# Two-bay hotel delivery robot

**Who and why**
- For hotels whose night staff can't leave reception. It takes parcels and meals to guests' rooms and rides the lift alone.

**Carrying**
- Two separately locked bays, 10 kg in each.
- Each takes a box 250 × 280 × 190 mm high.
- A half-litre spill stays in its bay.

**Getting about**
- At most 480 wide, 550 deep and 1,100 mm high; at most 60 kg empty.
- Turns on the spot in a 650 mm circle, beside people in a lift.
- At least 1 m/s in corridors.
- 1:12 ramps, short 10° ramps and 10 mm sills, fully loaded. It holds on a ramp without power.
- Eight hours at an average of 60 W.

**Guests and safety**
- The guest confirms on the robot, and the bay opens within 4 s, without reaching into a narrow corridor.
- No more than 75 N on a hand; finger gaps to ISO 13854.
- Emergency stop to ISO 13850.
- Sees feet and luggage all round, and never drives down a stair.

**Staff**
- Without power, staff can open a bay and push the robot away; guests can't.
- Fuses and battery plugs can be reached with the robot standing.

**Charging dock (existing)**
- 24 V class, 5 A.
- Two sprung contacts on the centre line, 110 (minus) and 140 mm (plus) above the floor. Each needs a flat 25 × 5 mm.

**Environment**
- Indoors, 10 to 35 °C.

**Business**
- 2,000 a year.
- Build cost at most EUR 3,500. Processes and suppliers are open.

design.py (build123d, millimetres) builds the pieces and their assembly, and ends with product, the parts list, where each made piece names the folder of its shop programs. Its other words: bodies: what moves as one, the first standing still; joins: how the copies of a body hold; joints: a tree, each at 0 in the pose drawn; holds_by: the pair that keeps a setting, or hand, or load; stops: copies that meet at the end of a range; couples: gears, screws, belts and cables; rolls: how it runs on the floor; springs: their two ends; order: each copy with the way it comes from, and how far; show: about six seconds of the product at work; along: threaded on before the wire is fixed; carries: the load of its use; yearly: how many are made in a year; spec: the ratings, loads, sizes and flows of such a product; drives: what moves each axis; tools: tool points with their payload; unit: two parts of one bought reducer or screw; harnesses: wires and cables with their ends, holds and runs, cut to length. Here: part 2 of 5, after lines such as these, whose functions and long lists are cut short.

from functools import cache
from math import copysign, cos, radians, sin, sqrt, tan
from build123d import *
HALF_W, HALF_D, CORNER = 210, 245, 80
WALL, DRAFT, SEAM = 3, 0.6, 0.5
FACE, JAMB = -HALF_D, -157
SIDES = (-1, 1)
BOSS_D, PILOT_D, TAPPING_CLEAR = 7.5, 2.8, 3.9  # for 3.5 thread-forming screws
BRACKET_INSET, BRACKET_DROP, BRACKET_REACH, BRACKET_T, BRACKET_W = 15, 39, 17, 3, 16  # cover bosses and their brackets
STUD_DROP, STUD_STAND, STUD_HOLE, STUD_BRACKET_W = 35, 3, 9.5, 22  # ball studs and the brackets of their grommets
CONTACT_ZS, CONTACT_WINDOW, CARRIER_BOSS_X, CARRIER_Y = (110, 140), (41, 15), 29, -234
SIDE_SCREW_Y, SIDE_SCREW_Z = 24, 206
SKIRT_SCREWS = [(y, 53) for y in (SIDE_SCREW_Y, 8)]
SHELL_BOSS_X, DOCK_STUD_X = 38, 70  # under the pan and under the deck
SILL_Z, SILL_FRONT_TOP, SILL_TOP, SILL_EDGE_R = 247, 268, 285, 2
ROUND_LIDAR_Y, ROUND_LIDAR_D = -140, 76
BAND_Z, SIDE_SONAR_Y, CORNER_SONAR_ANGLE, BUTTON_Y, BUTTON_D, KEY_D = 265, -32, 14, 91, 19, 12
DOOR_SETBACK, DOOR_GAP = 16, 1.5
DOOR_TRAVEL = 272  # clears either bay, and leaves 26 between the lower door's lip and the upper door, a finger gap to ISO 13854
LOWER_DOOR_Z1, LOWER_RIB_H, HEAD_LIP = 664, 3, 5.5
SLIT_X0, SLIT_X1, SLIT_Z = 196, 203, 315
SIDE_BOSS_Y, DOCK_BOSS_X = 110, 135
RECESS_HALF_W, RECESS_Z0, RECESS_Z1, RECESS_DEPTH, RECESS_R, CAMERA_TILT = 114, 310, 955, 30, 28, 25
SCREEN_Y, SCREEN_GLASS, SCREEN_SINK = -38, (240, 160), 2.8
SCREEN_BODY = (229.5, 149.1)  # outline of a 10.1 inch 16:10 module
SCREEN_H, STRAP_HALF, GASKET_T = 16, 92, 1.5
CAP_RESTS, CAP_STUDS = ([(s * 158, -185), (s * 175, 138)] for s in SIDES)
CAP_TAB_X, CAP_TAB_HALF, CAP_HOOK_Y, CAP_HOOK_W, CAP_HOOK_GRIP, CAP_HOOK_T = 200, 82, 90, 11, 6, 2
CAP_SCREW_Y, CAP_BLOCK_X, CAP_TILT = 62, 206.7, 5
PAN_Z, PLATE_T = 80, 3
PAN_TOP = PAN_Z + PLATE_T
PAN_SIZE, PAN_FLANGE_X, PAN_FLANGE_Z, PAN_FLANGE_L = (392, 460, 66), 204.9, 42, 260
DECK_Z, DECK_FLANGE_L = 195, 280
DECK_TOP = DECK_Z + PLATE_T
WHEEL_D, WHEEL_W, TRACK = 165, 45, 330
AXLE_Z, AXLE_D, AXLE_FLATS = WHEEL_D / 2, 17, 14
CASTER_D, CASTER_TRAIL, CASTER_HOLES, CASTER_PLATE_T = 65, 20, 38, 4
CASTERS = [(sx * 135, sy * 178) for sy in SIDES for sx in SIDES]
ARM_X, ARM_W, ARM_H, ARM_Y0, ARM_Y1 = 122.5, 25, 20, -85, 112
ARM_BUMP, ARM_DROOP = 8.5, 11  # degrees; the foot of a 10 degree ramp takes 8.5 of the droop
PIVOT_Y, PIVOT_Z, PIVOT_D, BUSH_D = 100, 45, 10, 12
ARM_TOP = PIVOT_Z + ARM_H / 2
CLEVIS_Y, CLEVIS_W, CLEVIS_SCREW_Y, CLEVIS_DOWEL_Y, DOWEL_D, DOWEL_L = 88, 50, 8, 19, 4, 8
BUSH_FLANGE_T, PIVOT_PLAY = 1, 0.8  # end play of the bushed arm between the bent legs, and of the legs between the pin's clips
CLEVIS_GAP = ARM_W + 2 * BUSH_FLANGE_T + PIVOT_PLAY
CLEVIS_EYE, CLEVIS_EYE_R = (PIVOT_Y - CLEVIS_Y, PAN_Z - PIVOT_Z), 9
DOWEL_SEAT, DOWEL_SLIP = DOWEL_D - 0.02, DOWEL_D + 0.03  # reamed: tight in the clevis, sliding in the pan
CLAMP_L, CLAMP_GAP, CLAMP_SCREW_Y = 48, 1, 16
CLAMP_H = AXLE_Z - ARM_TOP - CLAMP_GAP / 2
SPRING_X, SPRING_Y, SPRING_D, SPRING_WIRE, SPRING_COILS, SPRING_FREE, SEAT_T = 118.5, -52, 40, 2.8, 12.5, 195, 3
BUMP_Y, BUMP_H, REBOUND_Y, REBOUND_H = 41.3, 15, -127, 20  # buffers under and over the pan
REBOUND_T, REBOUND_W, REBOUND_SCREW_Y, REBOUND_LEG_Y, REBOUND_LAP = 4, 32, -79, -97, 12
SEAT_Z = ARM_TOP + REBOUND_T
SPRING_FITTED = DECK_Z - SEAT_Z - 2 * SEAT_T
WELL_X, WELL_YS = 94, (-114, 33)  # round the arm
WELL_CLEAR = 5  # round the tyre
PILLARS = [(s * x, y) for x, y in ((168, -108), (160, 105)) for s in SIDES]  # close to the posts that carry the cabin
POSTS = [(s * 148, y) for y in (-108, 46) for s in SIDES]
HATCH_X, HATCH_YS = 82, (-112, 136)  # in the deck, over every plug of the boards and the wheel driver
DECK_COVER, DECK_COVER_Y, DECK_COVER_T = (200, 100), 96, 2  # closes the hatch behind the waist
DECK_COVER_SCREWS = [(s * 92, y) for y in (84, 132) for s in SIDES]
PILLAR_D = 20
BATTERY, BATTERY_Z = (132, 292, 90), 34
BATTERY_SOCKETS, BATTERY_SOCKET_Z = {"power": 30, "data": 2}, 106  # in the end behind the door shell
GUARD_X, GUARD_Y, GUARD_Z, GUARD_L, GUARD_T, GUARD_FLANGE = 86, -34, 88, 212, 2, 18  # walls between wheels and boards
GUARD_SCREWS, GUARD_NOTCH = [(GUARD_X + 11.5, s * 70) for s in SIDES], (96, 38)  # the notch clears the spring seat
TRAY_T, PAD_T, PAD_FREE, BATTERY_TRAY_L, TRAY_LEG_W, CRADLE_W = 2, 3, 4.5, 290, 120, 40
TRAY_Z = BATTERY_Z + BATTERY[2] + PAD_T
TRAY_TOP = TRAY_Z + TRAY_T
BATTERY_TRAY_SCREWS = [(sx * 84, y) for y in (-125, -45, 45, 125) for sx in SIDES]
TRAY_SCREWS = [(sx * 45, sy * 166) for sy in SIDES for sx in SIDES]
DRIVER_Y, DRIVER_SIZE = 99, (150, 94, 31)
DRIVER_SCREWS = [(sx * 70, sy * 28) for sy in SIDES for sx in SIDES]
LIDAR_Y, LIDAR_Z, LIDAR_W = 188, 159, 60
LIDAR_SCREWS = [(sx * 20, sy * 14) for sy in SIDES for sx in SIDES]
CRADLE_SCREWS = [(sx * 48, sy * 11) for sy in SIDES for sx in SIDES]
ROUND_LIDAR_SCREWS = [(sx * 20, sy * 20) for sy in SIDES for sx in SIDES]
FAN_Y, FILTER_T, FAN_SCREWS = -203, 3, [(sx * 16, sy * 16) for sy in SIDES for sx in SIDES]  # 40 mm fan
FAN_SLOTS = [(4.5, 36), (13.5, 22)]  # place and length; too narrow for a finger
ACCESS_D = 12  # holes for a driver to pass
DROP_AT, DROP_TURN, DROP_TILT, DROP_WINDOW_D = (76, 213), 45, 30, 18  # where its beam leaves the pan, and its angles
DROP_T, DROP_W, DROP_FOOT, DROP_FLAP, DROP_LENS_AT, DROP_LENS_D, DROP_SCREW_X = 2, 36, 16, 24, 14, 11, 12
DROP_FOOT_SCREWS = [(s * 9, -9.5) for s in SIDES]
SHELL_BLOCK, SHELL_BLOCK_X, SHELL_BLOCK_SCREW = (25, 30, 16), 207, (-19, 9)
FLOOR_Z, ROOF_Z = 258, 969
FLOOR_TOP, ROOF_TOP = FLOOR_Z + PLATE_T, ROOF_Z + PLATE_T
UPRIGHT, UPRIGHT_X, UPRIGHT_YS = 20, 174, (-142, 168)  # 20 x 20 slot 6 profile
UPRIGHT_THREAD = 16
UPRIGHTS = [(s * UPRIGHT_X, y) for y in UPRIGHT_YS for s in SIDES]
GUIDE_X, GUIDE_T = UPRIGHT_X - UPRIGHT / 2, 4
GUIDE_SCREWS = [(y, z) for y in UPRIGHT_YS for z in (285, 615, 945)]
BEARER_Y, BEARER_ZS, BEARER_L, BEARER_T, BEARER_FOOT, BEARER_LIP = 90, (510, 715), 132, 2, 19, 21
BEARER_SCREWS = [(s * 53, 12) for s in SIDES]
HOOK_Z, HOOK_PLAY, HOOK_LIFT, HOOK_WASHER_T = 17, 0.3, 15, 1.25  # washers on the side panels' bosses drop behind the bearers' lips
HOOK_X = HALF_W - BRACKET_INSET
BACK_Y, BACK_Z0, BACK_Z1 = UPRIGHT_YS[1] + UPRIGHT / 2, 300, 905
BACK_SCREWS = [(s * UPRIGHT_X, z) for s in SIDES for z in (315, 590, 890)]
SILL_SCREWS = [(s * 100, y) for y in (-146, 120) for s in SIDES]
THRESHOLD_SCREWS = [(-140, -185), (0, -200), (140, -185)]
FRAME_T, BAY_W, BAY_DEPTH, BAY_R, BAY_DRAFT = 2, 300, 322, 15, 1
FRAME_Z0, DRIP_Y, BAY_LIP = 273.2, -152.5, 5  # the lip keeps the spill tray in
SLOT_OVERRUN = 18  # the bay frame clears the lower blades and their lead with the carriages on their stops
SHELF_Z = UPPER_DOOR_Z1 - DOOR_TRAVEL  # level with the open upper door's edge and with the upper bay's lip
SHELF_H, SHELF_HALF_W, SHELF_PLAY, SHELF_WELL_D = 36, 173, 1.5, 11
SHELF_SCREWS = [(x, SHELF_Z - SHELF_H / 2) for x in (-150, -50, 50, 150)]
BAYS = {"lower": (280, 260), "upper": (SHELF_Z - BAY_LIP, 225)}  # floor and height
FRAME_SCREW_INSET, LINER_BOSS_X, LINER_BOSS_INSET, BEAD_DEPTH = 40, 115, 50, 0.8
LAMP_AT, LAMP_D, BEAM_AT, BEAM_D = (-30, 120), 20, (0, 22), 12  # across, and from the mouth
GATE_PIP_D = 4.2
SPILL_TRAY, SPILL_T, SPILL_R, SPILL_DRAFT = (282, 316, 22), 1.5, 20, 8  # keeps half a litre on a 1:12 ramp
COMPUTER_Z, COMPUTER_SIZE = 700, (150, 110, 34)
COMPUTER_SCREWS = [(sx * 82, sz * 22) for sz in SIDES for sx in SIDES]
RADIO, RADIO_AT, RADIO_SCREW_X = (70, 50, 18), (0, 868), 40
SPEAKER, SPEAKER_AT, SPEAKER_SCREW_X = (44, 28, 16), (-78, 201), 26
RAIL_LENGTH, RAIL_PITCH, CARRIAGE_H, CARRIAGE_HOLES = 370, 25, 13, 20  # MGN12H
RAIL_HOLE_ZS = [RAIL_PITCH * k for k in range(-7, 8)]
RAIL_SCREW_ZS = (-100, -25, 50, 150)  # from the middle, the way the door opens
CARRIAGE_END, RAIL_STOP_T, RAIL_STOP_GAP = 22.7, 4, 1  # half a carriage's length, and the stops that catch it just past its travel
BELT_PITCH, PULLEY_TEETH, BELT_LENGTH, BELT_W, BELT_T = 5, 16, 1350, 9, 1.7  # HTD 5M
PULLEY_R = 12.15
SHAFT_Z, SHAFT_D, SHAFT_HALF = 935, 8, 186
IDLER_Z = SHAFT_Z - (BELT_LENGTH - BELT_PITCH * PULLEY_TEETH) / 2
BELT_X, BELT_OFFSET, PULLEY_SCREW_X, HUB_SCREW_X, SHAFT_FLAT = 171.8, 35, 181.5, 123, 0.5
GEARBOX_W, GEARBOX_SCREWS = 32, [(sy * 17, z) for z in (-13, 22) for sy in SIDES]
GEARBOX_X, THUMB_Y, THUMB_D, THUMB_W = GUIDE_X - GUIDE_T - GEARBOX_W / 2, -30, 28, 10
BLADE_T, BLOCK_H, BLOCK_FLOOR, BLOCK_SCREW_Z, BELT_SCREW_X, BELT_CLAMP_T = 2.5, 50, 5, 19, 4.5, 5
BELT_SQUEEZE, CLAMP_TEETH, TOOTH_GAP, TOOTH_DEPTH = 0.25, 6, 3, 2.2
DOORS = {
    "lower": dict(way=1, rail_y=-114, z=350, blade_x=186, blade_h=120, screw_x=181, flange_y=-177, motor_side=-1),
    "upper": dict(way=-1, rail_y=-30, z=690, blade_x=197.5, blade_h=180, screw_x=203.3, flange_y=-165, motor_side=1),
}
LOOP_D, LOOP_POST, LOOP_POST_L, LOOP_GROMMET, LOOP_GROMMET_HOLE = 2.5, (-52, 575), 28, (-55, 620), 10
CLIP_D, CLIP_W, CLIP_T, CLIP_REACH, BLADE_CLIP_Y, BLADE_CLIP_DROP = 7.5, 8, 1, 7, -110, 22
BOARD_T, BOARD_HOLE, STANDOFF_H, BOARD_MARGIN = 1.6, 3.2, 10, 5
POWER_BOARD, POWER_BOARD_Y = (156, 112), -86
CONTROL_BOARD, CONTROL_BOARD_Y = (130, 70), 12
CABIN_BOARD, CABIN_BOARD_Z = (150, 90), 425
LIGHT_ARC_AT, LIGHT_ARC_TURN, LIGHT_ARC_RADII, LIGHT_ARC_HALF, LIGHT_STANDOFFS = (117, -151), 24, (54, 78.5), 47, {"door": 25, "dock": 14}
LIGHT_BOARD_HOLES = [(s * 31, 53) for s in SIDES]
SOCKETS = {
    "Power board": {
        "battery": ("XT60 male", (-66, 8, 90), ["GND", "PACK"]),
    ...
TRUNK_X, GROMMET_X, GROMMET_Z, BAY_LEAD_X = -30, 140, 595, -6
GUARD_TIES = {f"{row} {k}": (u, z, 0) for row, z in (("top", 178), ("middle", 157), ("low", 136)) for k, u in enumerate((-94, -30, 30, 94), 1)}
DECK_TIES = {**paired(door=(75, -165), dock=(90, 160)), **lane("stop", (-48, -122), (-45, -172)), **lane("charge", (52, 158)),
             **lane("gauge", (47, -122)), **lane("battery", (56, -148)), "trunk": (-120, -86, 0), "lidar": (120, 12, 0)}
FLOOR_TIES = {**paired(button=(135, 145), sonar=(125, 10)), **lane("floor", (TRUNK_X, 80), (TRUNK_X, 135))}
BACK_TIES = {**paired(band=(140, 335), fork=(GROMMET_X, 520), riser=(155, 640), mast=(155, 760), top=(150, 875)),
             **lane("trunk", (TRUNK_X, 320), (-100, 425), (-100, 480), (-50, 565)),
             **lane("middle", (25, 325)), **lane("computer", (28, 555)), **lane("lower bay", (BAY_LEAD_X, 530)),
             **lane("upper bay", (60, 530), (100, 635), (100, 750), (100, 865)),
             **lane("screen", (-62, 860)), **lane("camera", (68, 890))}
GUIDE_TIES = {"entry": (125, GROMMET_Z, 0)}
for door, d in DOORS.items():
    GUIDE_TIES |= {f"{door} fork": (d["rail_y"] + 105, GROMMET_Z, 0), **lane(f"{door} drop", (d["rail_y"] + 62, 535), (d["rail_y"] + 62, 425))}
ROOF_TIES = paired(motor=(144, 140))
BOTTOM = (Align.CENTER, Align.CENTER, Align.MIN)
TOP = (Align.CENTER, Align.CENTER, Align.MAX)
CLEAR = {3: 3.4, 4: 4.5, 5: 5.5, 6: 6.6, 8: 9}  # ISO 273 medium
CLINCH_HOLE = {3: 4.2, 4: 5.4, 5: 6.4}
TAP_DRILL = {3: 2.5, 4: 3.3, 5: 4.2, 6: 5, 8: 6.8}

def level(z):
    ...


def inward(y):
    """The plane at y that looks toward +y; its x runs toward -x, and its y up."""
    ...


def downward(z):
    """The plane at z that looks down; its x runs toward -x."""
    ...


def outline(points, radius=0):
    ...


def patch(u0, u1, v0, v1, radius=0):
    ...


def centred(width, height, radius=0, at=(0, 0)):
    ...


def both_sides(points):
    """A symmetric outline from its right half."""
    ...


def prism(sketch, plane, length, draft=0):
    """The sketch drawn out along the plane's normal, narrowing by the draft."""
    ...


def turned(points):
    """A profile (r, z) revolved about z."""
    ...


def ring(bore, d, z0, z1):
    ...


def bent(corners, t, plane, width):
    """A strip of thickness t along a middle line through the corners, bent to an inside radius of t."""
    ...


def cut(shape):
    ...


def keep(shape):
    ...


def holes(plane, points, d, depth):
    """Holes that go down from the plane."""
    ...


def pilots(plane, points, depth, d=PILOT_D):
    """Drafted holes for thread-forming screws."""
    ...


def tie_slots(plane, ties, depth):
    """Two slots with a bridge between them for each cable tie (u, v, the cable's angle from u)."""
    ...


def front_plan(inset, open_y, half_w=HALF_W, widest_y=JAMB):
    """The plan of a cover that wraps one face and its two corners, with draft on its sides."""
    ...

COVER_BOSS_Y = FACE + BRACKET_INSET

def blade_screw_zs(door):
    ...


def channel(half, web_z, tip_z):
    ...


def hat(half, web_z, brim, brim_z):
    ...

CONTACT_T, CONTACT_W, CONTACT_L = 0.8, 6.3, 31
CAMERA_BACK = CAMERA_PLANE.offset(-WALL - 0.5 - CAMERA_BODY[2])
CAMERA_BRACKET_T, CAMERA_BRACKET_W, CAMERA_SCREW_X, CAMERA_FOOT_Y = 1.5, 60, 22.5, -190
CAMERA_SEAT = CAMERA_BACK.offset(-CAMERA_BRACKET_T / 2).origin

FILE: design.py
CAMERA_KNEE_Z = ROOF_TOP + CAMERA_BRACKET_T / 2
BEARER_REACH = HOOK_X + HOOK_PLAY + BEARER_T / 2 - GUIDE_X


def level_again(y, z):
    """Where a point of a fully drooped arm lies when the arm is level."""
    arm = Vector(0, y - PIVOT_Y, z - PIVOT_Z).rotate(Axis.X, -ARM_DROOP)
    return PIVOT_Y + arm.Y, PIVOT_Z + arm.Z


REBOUND_TIP = level_again(REBOUND_Y - REBOUND_LAP, PAN_TOP + REBOUND_H + REBOUND_T / 2)
REBOUND_KNEE_Z = REBOUND_TIP[1] - (REBOUND_LEG_Y - REBOUND_TIP[0]) * tan(radians(ARM_DROOP))
# A drop bracket's origin is on the pan, under its bend; its y runs outward.
DROP_SEAT = Plane(Pos(0, 0, DROP_T / 2) * Rot(DROP_TILT, 0, 0) * Pos(0, DROP_LENS_AT, DROP_T / 2))
SECTIONS = {
    "pan": (channel(PAN_FLANGE_X - PLATE_T / 2, PAN_Z + PLATE_T / 2, PAN_FLANGE_Z), PLATE_T, Plane.XZ),
    "deck": (channel(202, DECK_Z + PLATE_T / 2, DECK_Z - 22), PLATE_T, Plane.XZ),
    "battery tray": (hat(BATTERY[0] / 2 + 2, BATTERY_Z - TRAY_T / 2, 93, PAN_Z - TRAY_T / 2), TRAY_T, Plane.XZ),
    "electronics tray": (hat(BATTERY[1] / 2 + 4, TRAY_Z + TRAY_T / 2, 175, PAN_TOP + TRAY_T / 2), TRAY_T, Plane.YZ),
    "lidar cradle": (hat(LIDAR_W / 2 + 5, LIDAR_Z - TRAY_T / 2, 57, DECK_Z - TRAY_T / 2), TRAY_T, Plane.XZ),
    "clevis": (channel((CLEVIS_GAP + PLATE_T) / 2, PLATE_T / 2, CLEVIS_EYE[1] + CLEVIS_EYE_R), PLATE_T, Plane.XZ),
    "splash guard": ([(GUARD_X + GUARD_T / 2, GUARD_Z), (GUARD_X + GUARD_T / 2, DECK_Z - GUARD_T / 2), (GUARD_X + GUARD_FLANGE, DECK_Z - GUARD_T / 2)],
                     GUARD_T, Plane.XZ),
    "rebound plate": ([(SPRING_Y + SPRING_D / 2, ARM_TOP + REBOUND_T / 2), (REBOUND_LEG_Y, ARM_TOP + REBOUND_T / 2), (REBOUND_LEG_Y, REBOUND_KNEE_Z),
                       REBOUND_TIP], REBOUND_T, Plane.YZ),
    "drop bracket": ([(-DROP_FOOT, DROP_T / 2), (0, DROP_T / 2),
                      (DROP_FLAP * cos(radians(DROP_TILT)), DROP_T / 2 + DROP_FLAP * sin(radians(DROP_TILT)))], DROP_T, Plane.YZ),
    "stud bracket": ([(BRACKET_REACH + 8, BRACKET_T / 2), (BRACKET_T / 2, BRACKET_T / 2), (BRACKET_T / 2, -STUD_DROP - STUD_BRACKET_W / 2)], BRACKET_T,
                     Plane.YZ),
    "cover bracket": ([(BRACKET_REACH + 8, BRACKET_T / 2), (BRACKET_T / 2, BRACKET_T / 2), (BRACKET_T / 2, -BRACKET_DROP - 7)], BRACKET_T, Plane.YZ),
    "panel bearer": ([(BEARER_T / 2, BEARER_FOOT), (BEARER_T / 2, BEARER_T / 2), (BEARER_REACH, BEARER_T / 2), (BEARER_REACH, BEARER_LIP)], BEARER_T,
                     Plane.XZ),
    "charging strip": (channel((CONTACT_L - CONTACT_T) / 2, -CONTACT_T / 2, -17), CONTACT_T, Plane.XZ),
    "camera bracket": ([(CAMERA_FOOT_Y + 8, CAMERA_KNEE_Z), (CAMERA_SEAT.Y + (CAMERA_SEAT.Z - CAMERA_KNEE_Z) / tan(radians(CAMERA_TILT)),
                                                             CAMERA_KNEE_Z),
                        (CAMERA_SEAT.Y - 5.5 * cos(radians(CAMERA_TILT)), CAMERA_SEAT.Z + 5.5 * sin(radians(CAMERA_TILT)))], CAMERA_BRACKET_T,
                       Plane.YZ),
}


def around(centres, pattern):
    return [(cx + x, cy + y) for cx, cy in centres for x, y in pattern]


def in_plan(places, pattern):
    return [tuple((place * Pos(*spot)).position)[:2] for place in places for spot in pattern]


def square(pitch):
    return [(sx * pitch / 2, sy * pitch / 2) for sy in SIDES for sx in SIDES]


def board_holes(size):
    return [(sx * (size[0] / 2 - BOARD_MARGIN), sy * (size[1] / 2 - BOARD_MARGIN)) for sy in SIDES for sx in SIDES]


def windows(plane, t, *sketches):
    for sketch in sketches:
        cut(prism(sketch, plane.offset(-t), t))


def ties(plane, t, table):
    cut(tie_slots(plane, table.values(), t))


CASTER_SCREWS = around(CASTERS, square(CASTER_HOLES))
CLEVISES, BUMP_BUFFERS = ([(s * ARM_X, y) for s in SIDES] for y in (CLEVIS_Y, BUMP_Y))
REBOUND_BUFFERS, SPRINGS = ([(s * SPRING_X, y) for s in SIDES] for y in (REBOUND_Y, SPRING_Y))
CLEVIS_SCREWS, CLEVIS_DOWELS, CLAMP_SCREWS = ([(0, s * y) for s in SIDES] for y in (CLEVIS_SCREW_Y, CLEVIS_DOWEL_Y, CLAMP_SCREW_Y))
PAN_DOWELS = around(CLEVISES, CLEVIS_DOWELS)
SHELL_BRACKET_SCREWS = [(s * SHELL_BOSS_X, -COVER_BOSS_Y - BRACKET_REACH) for s in SIDES]
STUD_BRACKET_Y = COVER_BOSS_Y + STUD_STAND
DOOR_STUD_SCREWS, DOCK_STUD_SCREWS = ([(s * x, way * (STUD_BRACKET_Y + BRACKET_REACH)) for s in SIDES]
                                      for x, way in ((SHELL_BOSS_X, 1), (DOCK_STUD_X, -1)))
DECK_GUARD_SCREWS = [(s * x, GUARD_Y + y) for s in SIDES for x, y in GUARD_SCREWS]
# The light boards hang face down, in the order of the casters.
LIGHT_PLACES = {face: [Rot(0, 0, turn) * Pos(s * LIGHT_ARC_AT[0], LIGHT_ARC_AT[1], DECK_TOP - LIGHT_STANDOFFS[face]) * Rot(0, 0, s * LIGHT_ARC_TURN)
                       * Rot(180, 0, 0) for s in sides] for face, turn, sides in (("door", 0, SIDES), ("dock", 180, SIDES[::-1]))}
LIGHT_SCREWS = {face: in_plan(places, LIGHT_BOARD_HOLES) for face, places in LIGHT_PLACES.items()}
DROP_THROW = DROP_SEAT.origin.Y + (DROP_SEAT.origin.Z + PLATE_T) * tan(radians(DROP_TILT))  # from the bend to the beam, under the pan
DROP_PLACES = [Rot(0, 0, turn) * Pos(s * DROP_AT[0], DROP_AT[1], PAN_TOP) * Rot(0, 0, -s * DROP_TURN) * Pos(0, -DROP_THROW)
               for turn, sides in ((180, SIDES[::-1]), (0, SIDES)) for s in sides]
DROP_SENSOR_SCREWS = [(s * DROP_SCREW_X, 0) for s in SIDES]
DROP_SCREWS, DROP_WINDOWS = (in_plan(DROP_PLACES, spots) for spots in (DROP_FOOT_SCREWS, [(0, DROP_THROW - 1)]))
SHELL_BLOCK_SCREWS = [(sx * (SHELL_BLOCK_X + SHELL_BLOCK_SCREW[0]), SIDE_SCREW_Y + sy * SHELL_BLOCK_SCREW[1]) for sx in SIDES for sy in SIDES]
PAN_THREADS = around([(0, FAN_Y)], FAN_SCREWS) + DROP_SCREWS
POWER_STANDOFFS = around([(0, POWER_BOARD_Y)], board_holes(POWER_BOARD))
TRAY_STANDOFFS = POWER_STANDOFFS + around([(0, CONTROL_BOARD_Y)], board_holes(CONTROL_BOARD))


def make_chassis_pan():
    top, wheel_y, nose_x = level(PAN_TOP), WHEEL_D / 2 + 2 * WELL_CLEAR, SPRING_X + REBOUND_W / 2 + WELL_CLEAR
    wheel_x0, wheel_x1 = (TRACK / 2 + s * (WHEEL_W / 2 + WELL_CLEAR) for s in SIDES)
    with BuildPart() as pan:
        add(bent(*SECTIONS["pan"], PAN_FLANGE_L))
        add(prism(centred(*PAN_SIZE), level(PAN_Z), PLATE_T))
        windows(top, PLATE_T, centred(BATTERY[0] + 10, BATTERY[1] + 2, 1.5))
        for s in SIDES:
            well = [(WELL_X, WELL_YS[1]), (wheel_x0, WELL_YS[1]), (wheel_x0, wheel_y), (wheel_x1, wheel_y), (wheel_x1, -wheel_y),
                    (nose_x, -wheel_y), (nose_x, WELL_YS[0]), (WELL_X, WELL_YS[0])]
            windows(top, PLATE_T, outline([(s * x, y) for x, y in well], 4))
        holes(top, CASTER_SCREWS + TRAY_SCREWS + around(CLEVISES, CLEVIS_SCREWS), CLEAR[5], PLATE_T)
        holes(top, PAN_DOWELS, DOWEL_SLIP, PLATE_T)
        holes(top, PILLARS, CLEAR[6], PLATE_T)
        holes(top, BATTERY_TRAY_SCREWS, CLINCH_HOLE[5], PLATE_T)
        holes(top, BUMP_BUFFERS + REBOUND_BUFFERS + SHELL_BRACKET_SCREWS + DOOR_STUD_SCREWS, CLINCH_HOLE[4], PLATE_T)
        holes(top, PAN_THREADS, 3, PLATE_T)
        windows(top, PLATE_T, *[centred(length, 6, 2, (0, FAN_Y + s * y)) for y, length in FAN_SLOTS for s in SIDES])
        holes(top, DROP_WINDOWS, DROP_WINDOW_D, PLATE_T)
        holes(Plane.YZ.offset(HALF_W), SKIRT_SCREWS, CLINCH_HOLE[4], 2 * HALF_W)
    return pan.part


def make_deck():
    top = level(DECK_TOP)
    with BuildPart() as deck:
        add(bent(*SECTIONS["deck"], DECK_FLANGE_L))
        add(prism(centred(388, 444, 55), level(DECK_Z), PLATE_T))
        windows(top, PLATE_T, patch(-85, 85, FACE, -195, 10))  # room for the sonar's plug
        windows(top, PLATE_T, patch(-LIDAR_W / 2 - 1.5, LIDAR_W / 2 + 1.5, LIDAR_Y - LIDAR_W / 2 - 1.5, HALF_D, 4))
        windows(top, PLATE_T, patch(-HATCH_X, HATCH_X, *HATCH_YS, 8))
        holes(top, POWER_STANDOFFS[:2], ACCESS_D, PLATE_T)
        holes(top, PILLARS, CLEAR[6], PLATE_T)
        holes(top, POSTS, CLEAR[8], PLATE_T)
        holes(top, SPRINGS, CLINCH_HOLE[5], PLATE_T)
        holes(top, around([(0, LIDAR_Y)], CRADLE_SCREWS) + DOCK_STUD_SCREWS + DECK_GUARD_SCREWS + DECK_COVER_SCREWS, CLINCH_HOLE[4], PLATE_T)
        holes(top, LIGHT_SCREWS["door"] + LIGHT_SCREWS["dock"], CLINCH_HOLE[3], PLATE_T)
        holes(top, SHELL_BLOCK_SCREWS, CLEAR[4], PLATE_T)
        holes(top, around([(0, ROUND_LIDAR_Y)], ROUND_LIDAR_SCREWS), CLEAR[3], PLATE_T)
        ties(top, PLATE_T, DECK_TIES)
    return deck.part


def make_deck_cover():
    with BuildPart() as cover:
        extrude(centred(*DECK_COVER, 6, (0, DECK_COVER_Y)), amount=DECK_COVER_T)
        holes(level(DECK_COVER_T), DECK_COVER_SCREWS, CLEAR[4], DECK_COVER_T)
    return cover.part


def make_battery_tray():
    with BuildPart() as tray:
        add(bent(*SECTIONS["battery tray"], BATTERY_TRAY_L))
        holes(level(PAN_Z), BATTERY_TRAY_SCREWS, CLEAR[5], TRAY_T)
    return tray.part


def make_electronics_tray():
    top = level(TRAY_TOP)
    with BuildPart() as tray:
        add(bent(*SECTIONS["electronics tray"], TRAY_LEG_W))
        add(prism(centred(164, BATTERY[1] - 4, 5), level(TRAY_Z), TRAY_T))
        plugs = patch(BATTERY_SOCKETS["data"] - 14, BATTERY_SOCKETS["power"] + 16, BATTERY_SOCKET_Z - 10, BATTERY_SOCKET_Z + 10, 4)
        windows(Plane.XZ.offset(BATTERY[1] / 2 + 3 * TRAY_T), 3 * TRAY_T, plugs)
        holes(level(PAN_TOP + TRAY_T), TRAY_SCREWS, CLINCH_HOLE[5], TRAY_T)
        holes(top, TRAY_STANDOFFS + around([(0, DRIVER_Y)], DRIVER_SCREWS), CLINCH_HOLE[3], TRAY_T)
    return tray.part


def make_splash_guard():
    with BuildPart() as guard:
        add(bent(*SECTIONS["splash guard"], GUARD_L))
        holes(level(DECK_Z), GUARD_SCREWS, CLEAR[4], GUARD_T)
        windows(level(DECK_Z), GUARD_T, patch(GUARD_NOTCH[0], SPRING_X, -GUARD_NOTCH[1], GUARD_NOTCH[1], 4))
        ties(Plane.YZ.offset(GUARD_X + GUARD_T), GUARD_T, GUARD_TIES)
    return guard.part


def make_battery_pad():
    with BuildPart() as pad:  # squeezed by a third
        extrude(centred(100, BATTERY[1] - 40, 8), amount=PAD_FREE)
    return pad.part


def make_lidar_cradle():
    with BuildPart() as cradle:
        add(bent(*SECTIONS["lidar cradle"], CRADLE_W))
        holes(level(LIDAR_Z), LIDAR_SCREWS, CLEAR[3], TRAY_T)
        holes(level(DECK_Z), CRADLE_SCREWS, CLEAR[4], TRAY_T)
    return cradle.part


def spacer(length, thread):
    """A round column, tapped at both ends."""
    with BuildPart() as column:
        Cylinder(PILLAR_D / 2, length, align=BOTTOM)
        chamfer(column.edges().filter_by(GeomType.CIRCLE), 1)
        for end in (level(length), downward(0)):
            holes(end, [(0, 0)], thread, 2 * thread + 4)
            with Locations(end):
                core, depth = TAP_DRILL[thread] / 2, 2 * thread + 8
                cut(turned([(0, 0), (core, 0), (core, -depth), (0, -depth - 0.6 * core)]))
    return column.part


def make_pillar():
    return spacer(DECK_Z - PAN_TOP, 6)


def make_spacer_post():
    return spacer(FLOOR_Z - DECK_TOP, 8)


def make_shell_block():
    depth, _, height = SHELL_BLOCK
    with BuildPart() as block:
        Box(*SHELL_BLOCK, align=(Align.MAX, Align.CENTER, Align.CENTER))
        holes(Plane.YZ, [(0, 0)], 4, depth)
        holes(level(height / 2), [(SHELL_BLOCK_SCREW[0], s * SHELL_BLOCK_SCREW[1]) for s in SIDES], 4, height)
    return block.part


def make_clevis():
    with BuildPart() as clevis:
        add(bent(*SECTIONS["clevis"], CLEVIS_W))
        fillet(clevis.edges().filter_by(Axis.X).group_by(Axis.Z)[-1], CLEVIS_EYE_R)
        holes(Plane.YZ.offset(CLEVIS_GAP), [CLEVIS_EYE], PIVOT_D, 2 * CLEVIS_GAP)
        holes(level(PLATE_T), CLEVIS_SCREWS, CLINCH_HOLE[5], PLATE_T)
        holes(level(PLATE_T), CLEVIS_DOWELS, DOWEL_SEAT, PLATE_T)
    return clevis.part


ARM_NOSE_SCREWS = [(SPRING_X - ARM_X, y - PIVOT_Y) for y in (SPRING_Y, REBOUND_SCREW_Y)]


def make_swing_arm():
    with BuildPart() as arm:
        add(prism(centred(ARM_W, ARM_H), inward(ARM_Y0 - PIVOT_Y), ARM_Y1 - ARM_Y0))
        holes(Plane.YZ.offset(ARM_W / 2), [(0, 0)], BUSH_D, ARM_W)
        chamfer(arm.edges().filter_by(GeomType.CIRCLE), 0.5)
        holes(level(ARM_H / 2), [(0, s * CLAMP_SCREW_Y - PIVOT_Y) for s in SIDES], 6, ARM_H)
        holes(level(ARM_H / 2), ARM_NOSE_SCREWS, 5, ARM_H)
    return arm.part


PIN_GROOVE_Z, PIN_GROOVE_W, PIN_GROOVE_D = (CLEVIS_GAP + PIVOT_PLAY) / 2 + PLATE_T, 1.05, 8  # DIN 6799 clip
PIN_HALF, PIN_D = PIN_GROOVE_Z + 3.2, PIVOT_D - 0.05


def make_pivot_pin():
    with BuildPart() as pin:
        Cylinder(PIN_D / 2, 2 * PIN_HALF)
        chamfer(pin.edges().filter_by(GeomType.CIRCLE), 0.5)
        for s in SIDES:
            cut(ring(PIN_GROOVE_D, PIVOT_D + 1, s * PIN_GROOVE_Z, s * (PIN_GROOVE_Z + PIN_GROOVE_W)))
    return pin.part


def clamp_section():
    jaw, seat = CLAMP_GAP / 2, AXLE_FLATS / 2
    return outline(both_sides([(AXLE_D / 2 + 0.1, seat), (AXLE_D / 2 + 0.1, jaw), (CLAMP_L / 2, jaw), (CLAMP_L / 2, jaw + CLAMP_H)]), 0.8)


def make_axle_clamp():
    with BuildPart() as clamp:
        add(prism(clamp_section(), Plane.YZ.offset(-ARM_W / 2), ARM_W))
        holes(level(CLAMP_H + CLAMP_GAP), CLAMP_SCREWS, CLEAR[6], CLAMP_H + CLAMP_GAP)
    return clamp.part


def make_rebound_plate():
    """Rises from the arm's nose and hooks over the pan. When the wheel hangs, its tab lies flat on a buffer, with 42 N."""
    with BuildPart() as plate:
        add(bent(*SECTIONS["rebound plate"], REBOUND_W))
        holes(level(SEAT_Z), [(0, SPRING_Y), (0, REBOUND_SCREW_Y)], CLEAR[5], REBOUND_T)
    return plate.part


def make_spring_seat():
    spigot, bore, rim = SPRING_D / 2 - SPRING_WIRE - 0.2, CLEAR[5] / 2, SPRING_D / 2 + 1
    return turned([(bore, 0), (rim, 0), (rim - 0.1, SEAT_T), (spigot, SEAT_T), (spigot - 0.6, SEAT_T + 7), (spigot - 2.2, SEAT_T + 7),
                   (spigot - 2.4, SEAT_T), (bore, SEAT_T)])


def make_suspension_spring():
    return ring(SPRING_D - 2 * SPRING_WIRE, SPRING_D, 0, SPRING_FITTED)

def make_drop_bracket():
    with BuildPart() as bracket:
        add(bent(*SECTIONS["drop bracket"], DROP_W))
        holes(level(DROP_T), DROP_FOOT_SCREWS, CLEAR[3], DROP_T)
        holes(DROP_SEAT, [(0, 0)], DROP_LENS_D + 1, DROP_T)
        holes(DROP_SEAT, DROP_SENSOR_SCREWS, CLINCH_HOLE[3], DROP_T)
    return bracket.part


def make_cover_bracket():
    with BuildPart() as bracket:
        add(bent(*SECTIONS["cover bracket"], BRACKET_W))
        holes(level(BRACKET_T), [(0, BRACKET_REACH)], CLEAR[4], BRACKET_T)
        holes(Plane.XZ, [(0, -BRACKET_DROP)], TAPPING_CLEAR, BRACKET_T)
    return bracket.part


def make_stud_bracket():
    with BuildPart() as bracket:
        add(bent(*SECTIONS["stud bracket"], STUD_BRACKET_W))
        holes(level(BRACKET_T), [(0, BRACKET_REACH)], CLEAR[4], BRACKET_T)
        holes(Plane.XZ, [(0, -STUD_DROP)], STUD_HOLE, BRACKET_T)
    return bracket.part


CARRIER_T, CARRIER_RISE, CARRIER_CROWN = 2, CARRIER_Y - FACE - 1.5, 2.8
LANCE_W, LANCE_L, LANCE_SET = 1.6, 3.5, 1.2


def make_charging_strip(lance_set=LANCE_SET):
    """Its legs are 6.3 x 0.8 tabs to DIN 46244; a lance on each is bent over behind the carrier."""
    tip, edge = -CONTACT_T - CARRIER_CROWN, CONTACT_W / 2
    root = tip - LANCE_L
    with BuildPart() as strip:
        add(bent(*SECTIONS["charging strip"], CONTACT_W))
        chamfer(strip.edges().filter_by(Axis.X).group_by(Axis.Z)[0], 0.8)
        cut(prism(patch(edge - LANCE_W - CONTACT_T, edge, root, tip + CONTACT_T), Plane.YZ.offset(-CONTACT_L), 2 * CONTACT_L))
        for s in SIDES:
            outer, inner = s * CONTACT_L / 2, s * (CONTACT_L / 2 - CONTACT_T)
            lance = outline([(outer, root), (inner, root), (inner - s * lance_set, tip), (outer - s * lance_set, tip)])
            add(prism(lance, Plane.XZ.offset(-edge), LANCE_W))
    return strip.part


CARRIER_PADS = [(0, s * (CONTACT_ZS[1] - CONTACT_ZS[0]) / 2) for s in SIDES]


def carrier_pad(inset, at):
    with BuildSketch() as pad:
        with Locations(at):
            SlotOverall(CONTACT_WINDOW[0] - 0.3 - 2 * inset, CONTACT_WINDOW[1] - 0.3 - 2 * inset)
    return prism(pad.sketch, level(-CARRIER_T), CARRIER_RISE + CARRIER_T - CARRIER_CROWN * inset / CARRIER_T, 1)


def make_contact_carrier():
    with BuildPart() as carrier:
        add(prism(centred(2 * CARRIER_BOSS_X + 12, 52, 5), level(-CARRIER_T), CARRIER_T))
        for at in CARRIER_PADS:
            add(carrier_pad(0, at))
            cut(carrier_pad(CARRIER_T, at))
        with Locations(*[(s * (CONTACT_L - CONTACT_T) / 2, y, CARRIER_RISE) for _, y in CARRIER_PADS for s in SIDES]):
            Box(CONTACT_T + 0.4, CONTACT_W + 0.3, 2 * CARRIER_T, align=TOP, mode=Mode.SUBTRACT)
        holes(level(0), [(s * CARRIER_BOSS_X, 0) for s in SIDES], TAPPING_CLEAR, CARRIER_T)
    return carrier.part


# ======== Cabin frame
SLOT_LIP, SLOT_DEPTH, SLOT_W = 1.8, 6.1, 6.2
BAY_ZS = {bay: floor + height / 2 for bay, (floor, height) in BAYS.items()}


def bay_pattern(bay, x, inset):
    """Four places about the middle of a bay, a distance inside its floor and ceiling."""
    return [(sx * x, sz * (BAYS[bay][1] / 2 - inset)) for sz in SIDES for sx in SIDES]


FRAME_SCREWS = [spot for bay, z in BAY_ZS.items() for spot in around([(0, z)], bay_pattern(bay, UPRIGHT_X, FRAME_SCREW_INSET))]
SIDE_BRACKET_SCREWS = [(sx * (HALF_W - BRACKET_INSET - BRACKET_REACH), sy * SIDE_BOSS_Y) for sx in SIDES for sy in SIDES]
DOCK_BRACKET_SCREWS = [(s * DOCK_BOSS_X, -COVER_BOSS_Y - BRACKET_REACH) for s in SIDES]
CAP_BLOCK_SCREWS = [(CAP_BLOCK_X + SHELL_BLOCK_SCREW[0], k * CAP_SCREW_Y + s * SHELL_BLOCK_SCREW[1]) for k in SIDES for s in SIDES]
CAMERA_FOOT_SCREWS = [(s * CAMERA_SCREW_X, -CAMERA_FOOT_Y) for s in SIDES]
LINER_SCREWS = [spot for bay, z in BAY_ZS.items() for spot in around([(0, z)], bay_pattern(bay, LINER_BOSS_X, LINER_BOSS_INSET))]
BACK_STANDOFFS = around([(0, CABIN_BOARD_Z)], board_holes(CABIN_BOARD))
RADIO_SCREWS = around([RADIO_AT], [(s * RADIO_SCREW_X, 0) for s in SIDES])
MOUTH_Y, GROMMET_HOLE = JAMB + FRAME_T, 20
BACK_GROMMETS = [(x, GROMMET_Z) for x in (-GROMMET_X, BAY_LEAD_X, GROMMET_X)]


def upright_section():
    face = UPRIGHT / 2
    slot = both_sides([(2.8, face - SLOT_DEPTH), (5.5, face - 3.4), (5.5, face - SLOT_LIP), (SLOT_W / 2, face - SLOT_LIP), (SLOT_W / 2, face + 1)])
    with BuildSketch() as section:
        RectangleRounded(UPRIGHT, UPRIGHT, 1.5)
        with PolarLocations(0, 4):
            cut(outline(slot))
        Circle(TAP_DRILL[5] / 2, mode=Mode.SUBTRACT)
    return section.sketch


def make_upright():
    length = ROOF_Z - FLOOR_TOP
    with BuildPart() as upright:
        extrude(upright_section(), amount=length)
        for end in (level(length), downward(0)):
            holes(end, [(0, 0)], 5, UPRIGHT_THREAD)
    return upright.part


def make_cabin_floor():
    top = level(FLOOR_TOP)
    with BuildPart() as floor:
        add(prism(outline(both_sides([(130, -212), (185, -180), (185, 186), (122, 200), (112, 218)]), 6), level(FLOOR_Z), PLATE_T))
        windows(top, PLATE_T, patch(-66, 66, -70, 54, 15))
        holes(top, POSTS, CLEAR[8], PLATE_T)
        holes(top, UPRIGHTS, CLEAR[5], PLATE_T)
        holes(top, SILL_SCREWS + THRESHOLD_SCREWS, TAPPING_CLEAR, PLATE_T)
        holes(top, [SPEAKER_AT], 22, PLATE_T)
        holes(top, around([SPEAKER_AT], [(s * SPEAKER_SCREW_X, 0) for s in SIDES]), 3, PLATE_T)
        ties(top, PLATE_T, FLOOR_TIES)
    return floor.part


def make_top_plate():
    top = level(ROOF_TOP)
    with BuildPart() as plate:
        add(prism(patch(-189, 189, -205, 224, 45), level(ROOF_Z), PLATE_T))
        add(prism(centred(2 * CAP_TAB_X, 2 * CAP_TAB_HALF, 3), level(ROOF_Z), PLATE_T))
        windows(top, PLATE_T, patch(-105, 105, SCREEN_Y - STRAP_HALF - 12, 150, 20), patch(-100, 100, 200, HALF_D, 6))
        holes(top, UPRIGHTS, CLEAR[5], PLATE_T)
        holes(top, SIDE_BRACKET_SCREWS + DOCK_BRACKET_SCREWS + CAMERA_FOOT_SCREWS, CLINCH_HOLE[4], PLATE_T)
        # Without power, a finger winds either door by the thumb wheel on its worm, 1.6 mm a turn, wherever it stands.
        # Within 40 mm that brings the worm wheel's set screw under its hole; slackened, it lets the door slide freely.
        windows(top, PLATE_T, *[centred(40, 32, 6, (d["motor_side"] * GEARBOX_X, d["belt_y"] + THUMB_Y)) for d in DOORS.values()])
        holes(top, [(d["motor_side"] * HUB_SCREW_X, d["belt_y"]) for d in DOORS.values()], ACCESS_D, PLATE_T)
        holes(top, CAP_STUDS, STUD_HOLE, PLATE_T)
        holes(top, CAP_BLOCK_SCREWS, CLEAR[4], PLATE_T)
        ties(top, PLATE_T, ROOF_TIES)
    return plate.part


def make_back_plate():
    front, half = Plane.XZ, UPRIGHT_X + UPRIGHT / 2
    with BuildPart() as plate:
        add(prism(patch(-half, half, BACK_Z0, BACK_Z1, 5), front.offset(-PLATE_T), PLATE_T))
        holes(front, BACK_SCREWS, CLEAR[5], PLATE_T)
        holes(front, LINER_SCREWS, TAPPING_CLEAR, PLATE_T)
        holes(front, BACK_STANDOFFS, CLINCH_HOLE[3], PLATE_T)
        holes(front, around([(0, COMPUTER_Z)], COMPUTER_SCREWS), CLINCH_HOLE[4], PLATE_T)
        holes(front, RADIO_SCREWS, 3, PLATE_T)
        holes(front, BACK_GROMMETS, GROMMET_HOLE, PLATE_T)
        ties(front, PLATE_T, BACK_TIES)
    return plate.part


def make_panel_bearer():
    """Holds the flat side panel both ways by its notched lip, and leaves it free to grow downward."""
    with BuildPart() as bearer:
        add(bent(*SECTIONS["panel bearer"], BEARER_L))
        holes(Plane.YZ.offset(BEARER_T), BEARER_SCREWS, CLEAR[4], BEARER_T)
        notches = [patch(y - 4.5, y + 4.5, z - 4, 2 * BEARER_LIP, 2) for y, z in BEARER_SCREWS]  # a driver passes them too
        windows(Plane.YZ.offset(BEARER_REACH + BEARER_T / 2), BEARER_T, *notches)
    return bearer.part


def make_bay_frame():
    front, lower, upper = Plane.XZ, DOORS["lower"], DOORS["upper"]
    foot, ear = HALF_W - WALL - 0.6, SLIT_X1 - 0.4
    edge = [(foot, FRAME_Z0), (foot, SILL_TOP - SEAM), (ear, SILL_TOP - SEAM), (ear, SLIT_Z), (SLIT_X0, SLIT_Z), (SLIT_X0, ROOF_Z - 1)]
    z0, z1 = lower["z"] - lower["blade_h"] / 2 - 4, lower["z"] + lower["blade_h"] / 2 + DOOR_TRAVEL + SLOT_OVERRUN
    with BuildPart() as frame:
        add(prism(outline(both_sides(edge), 1), front.offset(-FRAME_T), FRAME_T))
        windows(front, FRAME_T, *[patch(-BAY_W / 2, BAY_W / 2, floor + BAY_LIP, floor + height, BAY_R) for floor, height in BAYS.values()])
        windows(front, FRAME_T, *[centred(BLADE_T + 2.5, z1 - z0, 2, (s * (lower["blade_x"] + BLADE_T / 2), (z0 + z1) / 2)) for s in SIDES])
        windows(front, FRAME_T, centred(2 * CLIP_D + 2, CLIP_W + 2, 2, (upper["blade_x"], upper["clip_z"])))  # lets the upper blade's clip in
        holes(front, FRAME_SCREWS, CLEAR[5], FRAME_T)
        holes(front, SHELF_SCREWS, CLINCH_HOLE[4], FRAME_T)
    return frame.part


@cache
def shelf_body(inset):
    plan = front_plan(DOOR_SETBACK + WALL + LOWER_RIB_H + SHELF_PLAY + inset, JAMB + 1)
    section = patch(inset - SHELF_HALF_W, SHELF_HALF_W - inset, SHELF_Z - SHELF_H + inset, SHELF_Z - inset, WALL + 1 - inset)
    with BuildPart() as body:
        add(prism(section, Plane.XZ.offset(-JAMB), JAMB - FACE, DRAFT))
        keep(prism(plan, level(SHELF_Z - SHELF_H - 1), SHELF_H + 2))
        with Locations(*[Plane.XZ.offset(WALL - inset - JAMB).location * Pos(*spot) for spot in SHELF_SCREWS]):
            Cone(SHELF_WELL_D / 2 + inset, SHELF_WELL_D / 2 + 1.5 + inset, JAMB - FACE, align=BOTTOM, mode=Mode.SUBTRACT)
    return body.part


def make_shelf():
    """Carries the upper bay's floor out to the lower door, and so parts the two bays. Both doors overlap it in every position."""
    with BuildPart() as shelf:
        add(shelf_body(0))
        cut(shelf_body(WALL))
        holes(inward(JAMB), SHELF_SCREWS, CLEAR[4], WALL)
    return shelf.part


def liner_body(bay, outset):
    """The bay along z from its mouth, grown by the outset."""
    return prism(bay_mouth(bay, outset), level(0), BAY_DEPTH + outset, BAY_DRAFT)


def bay_mouth(bay, outset):
    return centred(BAY_W + 2 * outset, BAYS[bay][1] + 2 * outset, BAY_R + outset)


def ceiling(bay):
    """The ceiling of a bay in its liner's coordinates: y runs in from the mouth, and z down into the bay."""
    return Plane((0, BAYS[bay][1] / 2, 0), x_dir=(1, 0, 0), z_dir=(0, -cos(radians(BAY_DRAFT)), -sin(radians(BAY_DRAFT))))


def bay_liner(bay, drilled=True):
    height, spots = BAYS[bay][1], bay_pattern(bay, LINER_BOSS_X, LINER_BOSS_INSET)
    back, under = BACK_Y - MOUTH_Y, -height / 2 - WALL
    with BuildPart() as liner:
        add(liner_body(bay, WALL))
        extrude(centred(2 * UPRIGHT_X + 18, height + 14, 8), amount=WALL)
        cut(prism(bay_mouth(bay, 5) - bay_mouth(bay, 2), level(0), BEAD_DEPTH))  # groove for the bead that seals it to the bay frame
        for x in (-80, 80):  # runners that stiffen the floor
            with BuildPart(mode=Mode.PRIVATE) as runner:
                for z, half, drop in ((WALL, 1.6, 3.8), (BAY_DEPTH, 0.8, 0)):
                    with BuildSketch(level(z)):
                        add(patch(x - half, x + half, under - drop, under + 10))
                loft()
            add(runner.part)
        cut(liner_body(bay, 0))
        with Locations(*[(x, y, back) for x, y in spots]):
            Cone(BOSS_D / 2 + 0.15, BOSS_D / 2, back - BAY_DEPTH - 1, align=TOP)
        pilots(level(back), spots, back - BAY_DEPTH - WALL + 0.5)
        holes(level(WALL), bay_pattern(bay, UPRIGHT_X, FRAME_SCREW_INSET), CLEAR[5], WALL)
        with Locations((0, 0, back)):  # the stub of the gate bears on the back plate
            Cone(GATE_PIP_D / 2 + 0.15, GATE_PIP_D / 2, back - BAY_DEPTH - 1, align=TOP)
        if drilled:
            holes(ceiling(bay).offset(1), [LAMP_AT], LAMP_D + 0.5, WALL + 2)
            holes(ceiling(bay).offset(1), [BEAM_AT], BEAM_D + 0.5, WALL + 2)
    return liner.part


def make_lower_liner():
    return bay_liner("lower")


def make_upper_liner():
    return bay_liner("upper")


def spill_body(inset):
    """The tray upside down, as it lies on its forming tool."""
    width, length, height = SPILL_TRAY
    with BuildPart() as body:
        add(prism(centred(width - 2 * inset, length - 2 * inset, SPILL_R - inset), level(0), height - inset, SPILL_DRAFT))
        fillet(body.edges().group_by(Axis.Z)[-1], 5 - inset)
    return body.part


def make_spill_tray():
    with BuildPart() as tray:
        add(spill_body(0))
        cut(spill_body(SPILL_T))
    return tray.part


def make_camera_bracket():
    with BuildPart() as bracket:
        add(bent(*SECTIONS["camera bracket"], CAMERA_BRACKET_W))
        holes(level(ROOF_TOP + CAMERA_BRACKET_T), [(s * CAMERA_SCREW_X, CAMERA_FOOT_Y) for s in SIDES], CLEAR[4], CAMERA_BRACKET_T)
        holes(CAMERA_BACK, [(s * CAMERA_SCREW_X, 0) for s in SIDES], CLEAR[3], CAMERA_BRACKET_T)
    return bracket.part


STRAP_T, SCREEN_SCREW_Y = 3, 37.5  # the screen's holes stand at the VESA 75 pitch


def make_screen_strap():
    with BuildPart() as strap:
        extrude(centred(36, 2 * STRAP_HALF + 14, 5), amount=STRAP_T)
        holes(level(STRAP_T), [(0, s * STRAP_HALF) for s in SIDES], TAPPING_CLEAR, STRAP_T)
        holes(level(STRAP_T), [(0, s * SCREEN_SCREW_Y) for s in SIDES], CLEAR[4], STRAP_T)
    return strap.part


def make_screen_gasket():
    with BuildPart() as gasket:
        extrude(centred(*SCREEN_GLASS, 6), amount=GASKET_T)  # squeezed by a third
        windows(level(GASKET_T), GASKET_T, centred(SCREEN_BODY[0] + 2, SCREEN_BODY[1] + 2, 3))
    return gasket.part


# ======== Door drives
CARRIAGE_X = GUIDE_X + CARRIAGE_H
for door_sizes in DOORS.values():
    door_sizes["belt_y"] = door_sizes["rail_y"] + BELT_OFFSET
    door_sizes["clip_z"] = door_sizes["z"] + door_sizes["blade_h"] / 2 - BLADE_CLIP_DROP
    door_sizes["rail_z"] = door_sizes["z"] + door_sizes["way"] * DOOR_TRAVEL / 2
BELT_BACK = BELT_OFFSET - PULLEY_R - BELT_T
BLOCK_HEEL = BELT_BACK + BELT_T - BELT_SQUEEZE
SWITCH_SCREW_Y, SWITCH_NOSE_D, BEARING_D, BEARING_SEAT = 11, 8, 16, 15.99  # seat 16 N7 for the F688 bearing
SWITCHES = {door: [(d["rail_y"] + BELT_BACK - 3.5, d["rail_z"] + s * (DOOR_TRAVEL / 2 + 20)) for s in SIDES] for door, d in DOORS.items()}
RAIL_SCREWS = [(d["rail_y"], d["rail_z"] + d["way"] * z) for d in DOORS.values() for z in (*RAIL_SCREW_ZS, RAIL_HOLE_ZS[0], RAIL_HOLE_ZS[-1])]
SHAFTS = [(d["belt_y"], SHAFT_Z) for d in DOORS.values()]
BEARER_THREADS = around([(BEARER_Y, z) for z in BEARER_ZS], BEARER_SCREWS)


def make_guide_plate():
    face = Plane.YZ
    with BuildPart() as plate:
        add(prism(patch(UPRIGHT_YS[0] - UPRIGHT / 2 + 0.5, BACK_Y - 0.5, FLOOR_TOP, ROOF_Z - 0.5, 3), face.offset(-GUIDE_T), GUIDE_T))
        windows(face, GUIDE_T, patch(45, 135, 320, 555, 20), patch(45, 135, 635, 895, 20))
        windows(face, GUIDE_T, *[centred(26, 30, 6, (y, FLOOR_TOP)) for y in (SIDE_SONAR_Y, BUTTON_Y)])
        windows(face, GUIDE_T, *[centred(SLOT_W, 26, 1.5, (y, IDLER_Z)) for y, _ in SHAFTS])  # the idlers slide to tension the belts
        holes(face, GUIDE_SCREWS, CLEAR[5], GUIDE_T)
        holes(face, RAIL_SCREWS, 3, GUIDE_T)
        holes(face, BEARER_THREADS, 4, GUIDE_T)
        holes(face, SHAFTS, BEARING_SEAT, GUIDE_T)
        holes(face, around(SHAFTS, GEARBOX_SCREWS), CLEAR[4], GUIDE_T)
        for spots in SWITCHES.values():
            holes(face, spots, SWITCH_NOSE_D + 0.3, GUIDE_T)
            holes(face, around(spots, [(SWITCH_SCREW_Y, 0)]), CLEAR[3], GUIDE_T)
        holes(face, [LOOP_POST], CLINCH_HOLE[3], GUIDE_T)
        holes(face, [LOOP_GROMMET], LOOP_GROMMET_HOLE, GUIDE_T)
        ties(face, GUIDE_T, GUIDE_TIES)
    return plate.part


def block_section(door):
    """From the carriage's face out to the blade, with a leg that backs the belt."""
    out, leg, heel = DOORS[door]["blade_x"] - CARRIAGE_X, 2.5 - CARRIAGE_H, BLOCK_HEEL
    return outline([(0, -14), (out, -14), (out, heel), (0.5, heel), (0.5, BELT_BACK), (leg, BELT_BACK), (leg, 14), (0, 14)], 0.4)


def carriage_block(door):
    out = DOORS[door]["blade_x"] - CARRIAGE_X
    face = Plane.YZ.offset(out)
    with BuildPart() as block:
        extrude(block_section(door), amount=BLOCK_H / 2, both=True)
        holes(face, square(CARRIAGE_HOLES), CLEAR[3], out)
        holes(face, square(CARRIAGE_HOLES), 6, out - BLOCK_FLOOR)
        holes(face, [(0, s * BLOCK_SCREW_Z) for s in SIDES], 4, out)
        heel, spots = inward(BLOCK_HEEL), [(-BELT_SCREW_X, s * BLOCK_SCREW_Z) for s in SIDES]
        holes(heel, spots, 3, 9)
        holes(heel, spots, TAP_DRILL[3], 11)
    return block.part


def make_lower_block():
    return carriage_block("lower")


def make_upper_block():
    return carriage_block("upper")


def blade_section(door):
    """From the block through the slit to a flange on the door's bosses; the origin is on the block's face."""
    d = DOORS[door]
    front, screw = d["flange_y"] - d["rail_y"], d["screw_x"] - d["blade_x"]
    heel, crook, tip = (0, BLADE_T, screw + 2.9) if screw > 0 else (BLADE_T, 0, screw - 5)
    return outline([(heel, 14), (heel, front), (tip, front), (tip, front + BLADE_T), (crook, front + BLADE_T), (crook, 14)], 0.4)


def blade_clip_screws(door):
    """One near each edge, as the left blade is the right one turned over."""
    d = DOORS[door]
    return [(BLADE_CLIP_Y - d["rail_y"], s * (d["clip_z"] - d["z"])) for s in SIDES]


def blade(door):
    d = DOORS[door]
    with BuildPart() as part:
        extrude(blade_section(door), amount=d["blade_h"] / 2, both=True)
        holes(Plane.YZ.offset(BLADE_T), [(0, s * BLOCK_SCREW_Z) for s in SIDES], CLEAR[4], BLADE_T)
        holes(Plane.YZ.offset(BLADE_T), blade_clip_screws(door), 3, BLADE_T)
        holes(inward(d["flange_y"] - d["rail_y"] + BLADE_T), [(d["blade_x"] - d["screw_x"], z) for z in blade_screw_zs(door)], 3.2, BLADE_T)
    return part.part


def make_lower_blade():
    return blade("lower")


def make_upper_blade():
    return blade("upper")


BELT_CLAMP_W, BELT_CLAMP_L, BELT_CLAMP_X = 20, 50, 0.5


def make_belt_clamp():
    """Grooved for the teeth of an HTD 5M belt."""
    with BuildPart() as clamp:
        extrude(centred(BELT_CLAMP_W, BELT_CLAMP_L, 0, (BELT_CLAMP_X, 0)), amount=BELT_CLAMP_T)
        with BuildSketch(Plane.YZ):
            with GridLocations(BELT_PITCH, 1, CLAMP_TEETH, 1):
                SlotOverall(2 * TOOTH_DEPTH, TOOTH_GAP, rotation=90)
        extrude(amount=BELT_CLAMP_W, both=True, mode=Mode.SUBTRACT)
        holes(level(BELT_CLAMP_T), [(-BELT_SCREW_X, s * BLOCK_SCREW_Z) for s in SIDES], CLEAR[3], BELT_CLAMP_T)
    return clamp.part


SHAFT_FLATS = [(-SHAFT_HALF, -PULLEY_SCREW_X + 5.5), (HUB_SCREW_X - 6, HUB_SCREW_X + 6), (PULLEY_SCREW_X - 5.5, SHAFT_HALF)]


def make_cross_shaft():
    with BuildPart() as shaft:
        Cylinder(SHAFT_D / 2, 2 * SHAFT_HALF, rotation=(0, 90, 0))
        chamfer(shaft.edges().filter_by(GeomType.CIRCLE), 0.5)
        for x0, x1 in SHAFT_FLATS:
            cut(prism(patch(x0, x1, -SHAFT_D, SHAFT_D), level(SHAFT_D / 2 - SHAFT_FLAT), 1))
    return shaft.part


SLEEVE_COLLAR_D, SLEEVE_COLLAR, SLEEVE_L = 15, 1.6, 14


def make_idler_sleeve():
    """Clamped from outside to a nut that rides in the guide plate's slot."""
    r, bore, collar = PIN_D / 2, CLEAR[5] / 2, SLEEVE_COLLAR_D / 2
    return turned([(bore, 0), (collar, 0), (collar, SLEEVE_COLLAR), (r, SLEEVE_COLLAR), (r, SLEEVE_L - 0.5), (r - 0.5, SLEEVE_L), (bore, SLEEVE_L)])


def make_rail_stop():
    """Screwed down through the rail's last hole; it reaches toward the carriage, and passes under the carriage block."""
    reach = RAIL_HOLE_ZS[-1] - DOOR_TRAVEL / 2 - CARRIAGE_END - RAIL_STOP_GAP
    with BuildPart() as stop:
        extrude(patch(-6, 6, -reach, 6), amount=RAIL_STOP_T)
        holes(level(RAIL_STOP_T), [(0, 0)], CLEAR[3], RAIL_STOP_T)
    return stop.part


# ======== Boards, bare
def board(size, spots):
    with BuildPart() as part:
        extrude(centred(*size), amount=BOARD_T)
        holes(level(BOARD_T), spots, BOARD_HOLE, BOARD_T)
    return part.part


def make_power_board():
    return board(POWER_BOARD, board_holes(POWER_BOARD))


def make_control_board():
    return board(CONTROL_BOARD, board_holes(CONTROL_BOARD))


def make_cabin_board():
    with BuildPart() as part:
        add(board(CABIN_BOARD, board_holes(CABIN_BOARD)))
        for name, pegs in (("trunk", (-3.85, 3.85)), ("computer", (0,))):  # pegs of the Micro-Fit sockets
            x, y, _ = SOCKETS["Cabin board"][name][1]
            holes(level(BOARD_T), [(x + peg, y + copysign(5.8, y)) for peg in pegs], 3, BOARD_T)
    return part.part


def make_light_board():
    inner, outer = LIGHT_ARC_RADII
    with BuildPart() as part:
        with BuildSketch():
            Circle(outer)
            Circle(inner, mode=Mode.SUBTRACT)
            keep(outline(both_sides([(0, 0), (2 * outer * tan(radians(LIGHT_ARC_HALF)), 2 * outer)])))
        extrude(amount=BOARD_T)
        holes(level(BOARD_T), LIGHT_BOARD_HOLES, BOARD_HOLE, BOARD_T)
    return part.part


# ======== Bought units
AXLE_SHOULDER, AXLE_END, LEAD_RISE = ARM_X + ARM_W / 2 - TRACK / 2, -66, 14
HUB_D, HUB_BEARING_ZS, HUB_ROOM, HUB_WEB_Z, BRAKE_D, BRAKE_FACE_Z = 130, (-20, 9), 17, -6.5, 84, 14.5


def make_hub_stator():
    """Axle, winding pack and cable elbow of the wheel motor; z points outboard."""
    with BuildPart() as stator:
        r = AXLE_D / 2
        add(turned([(0, AXLE_END), (r, AXLE_END), (r, -9), (44, -9), (44, -12), (58, -12), (58, 12), (44, 12), (44, HUB_WEB_Z), (r, HUB_WEB_Z), (r, 19),
                    (0, 19)]))
        for s in SIDES:
            cut(prism(centred(AXLE_D, 4, 0, (0, s * (AXLE_FLATS / 2 + 2))), level(AXLE_END), AXLE_SHOULDER - AXLE_END))
        with Locations(inward(0).location * Pos(0, AXLE_END + 5)):
            Cylinder(4.5, LEAD_RISE, align=BOTTOM)
    return stator.part


def make_hub_rotor():
    half, r, (inner, outer) = WHEEL_W / 2, HUB_D / 2, HUB_BEARING_ZS
    return turned([(AXLE_D / 2 + 0.2, -half), (26, -half), (30, 3 - half), (r - 8, 3 - half), (r - 5, -half), (r, -half), (r, half), (r - 5, half),
                   (r - 8, half - 3), (30, half - 3), (26, half), (0, half), (0, outer + 11), (14, outer + 11), (14, outer + 10), (17.5, outer + 10),
                   (17.5, outer), (20, outer), (20, HUB_ROOM), (59, HUB_ROOM), (59, -HUB_ROOM), (20, -HUB_ROOM), (20, inner + 10), (17.5, inner + 10),
                   (17.5, inner), (14, inner), (14, inner - 0.5), (AXLE_D / 2 + 0.2, inner - 0.5)])


def make_brake_magnet():
    return ring(42, BRAKE_D, HUB_WEB_Z, BRAKE_FACE_Z)


def make_brake_disc():
    return ring(52, BRAKE_D, BRAKE_FACE_Z + 0.2, HUB_ROOM)


def make_tyre():
    with BuildPart() as tyre:
        add(ring(HUB_D, WHEEL_D, -WHEEL_W / 2, WHEEL_W / 2))
        fillet(tyre.edges().filter_by(GeomType.CIRCLE).sort_by(SortBy.RADIUS)[-2:], 8)
        for s in SIDES:
            cut(ring(WHEEL_D - 4, WHEEL_D + 2, s * 6, s * 8))
    return tyre.part


def make_hub_bearing_inner():
    return ring(AXLE_D, 24, 0, 10)


def make_hub_bearing_outer():
    return ring(24.1, 35, 0, 10)


def make_caster_plate():
    with BuildPart() as plate:
        add(prism(centred(50, 50, 5), level(-CASTER_PLATE_T), CASTER_PLATE_T))
        add(turned([(0, -4), (17, -4), (17, -8), (5, -8), (5, -11), (8, -11), (8, -13), (0, -13)]))
        holes(level(0), square(CASTER_HOLES), CLEAR[5], CASTER_PLATE_T)
    return plate.part
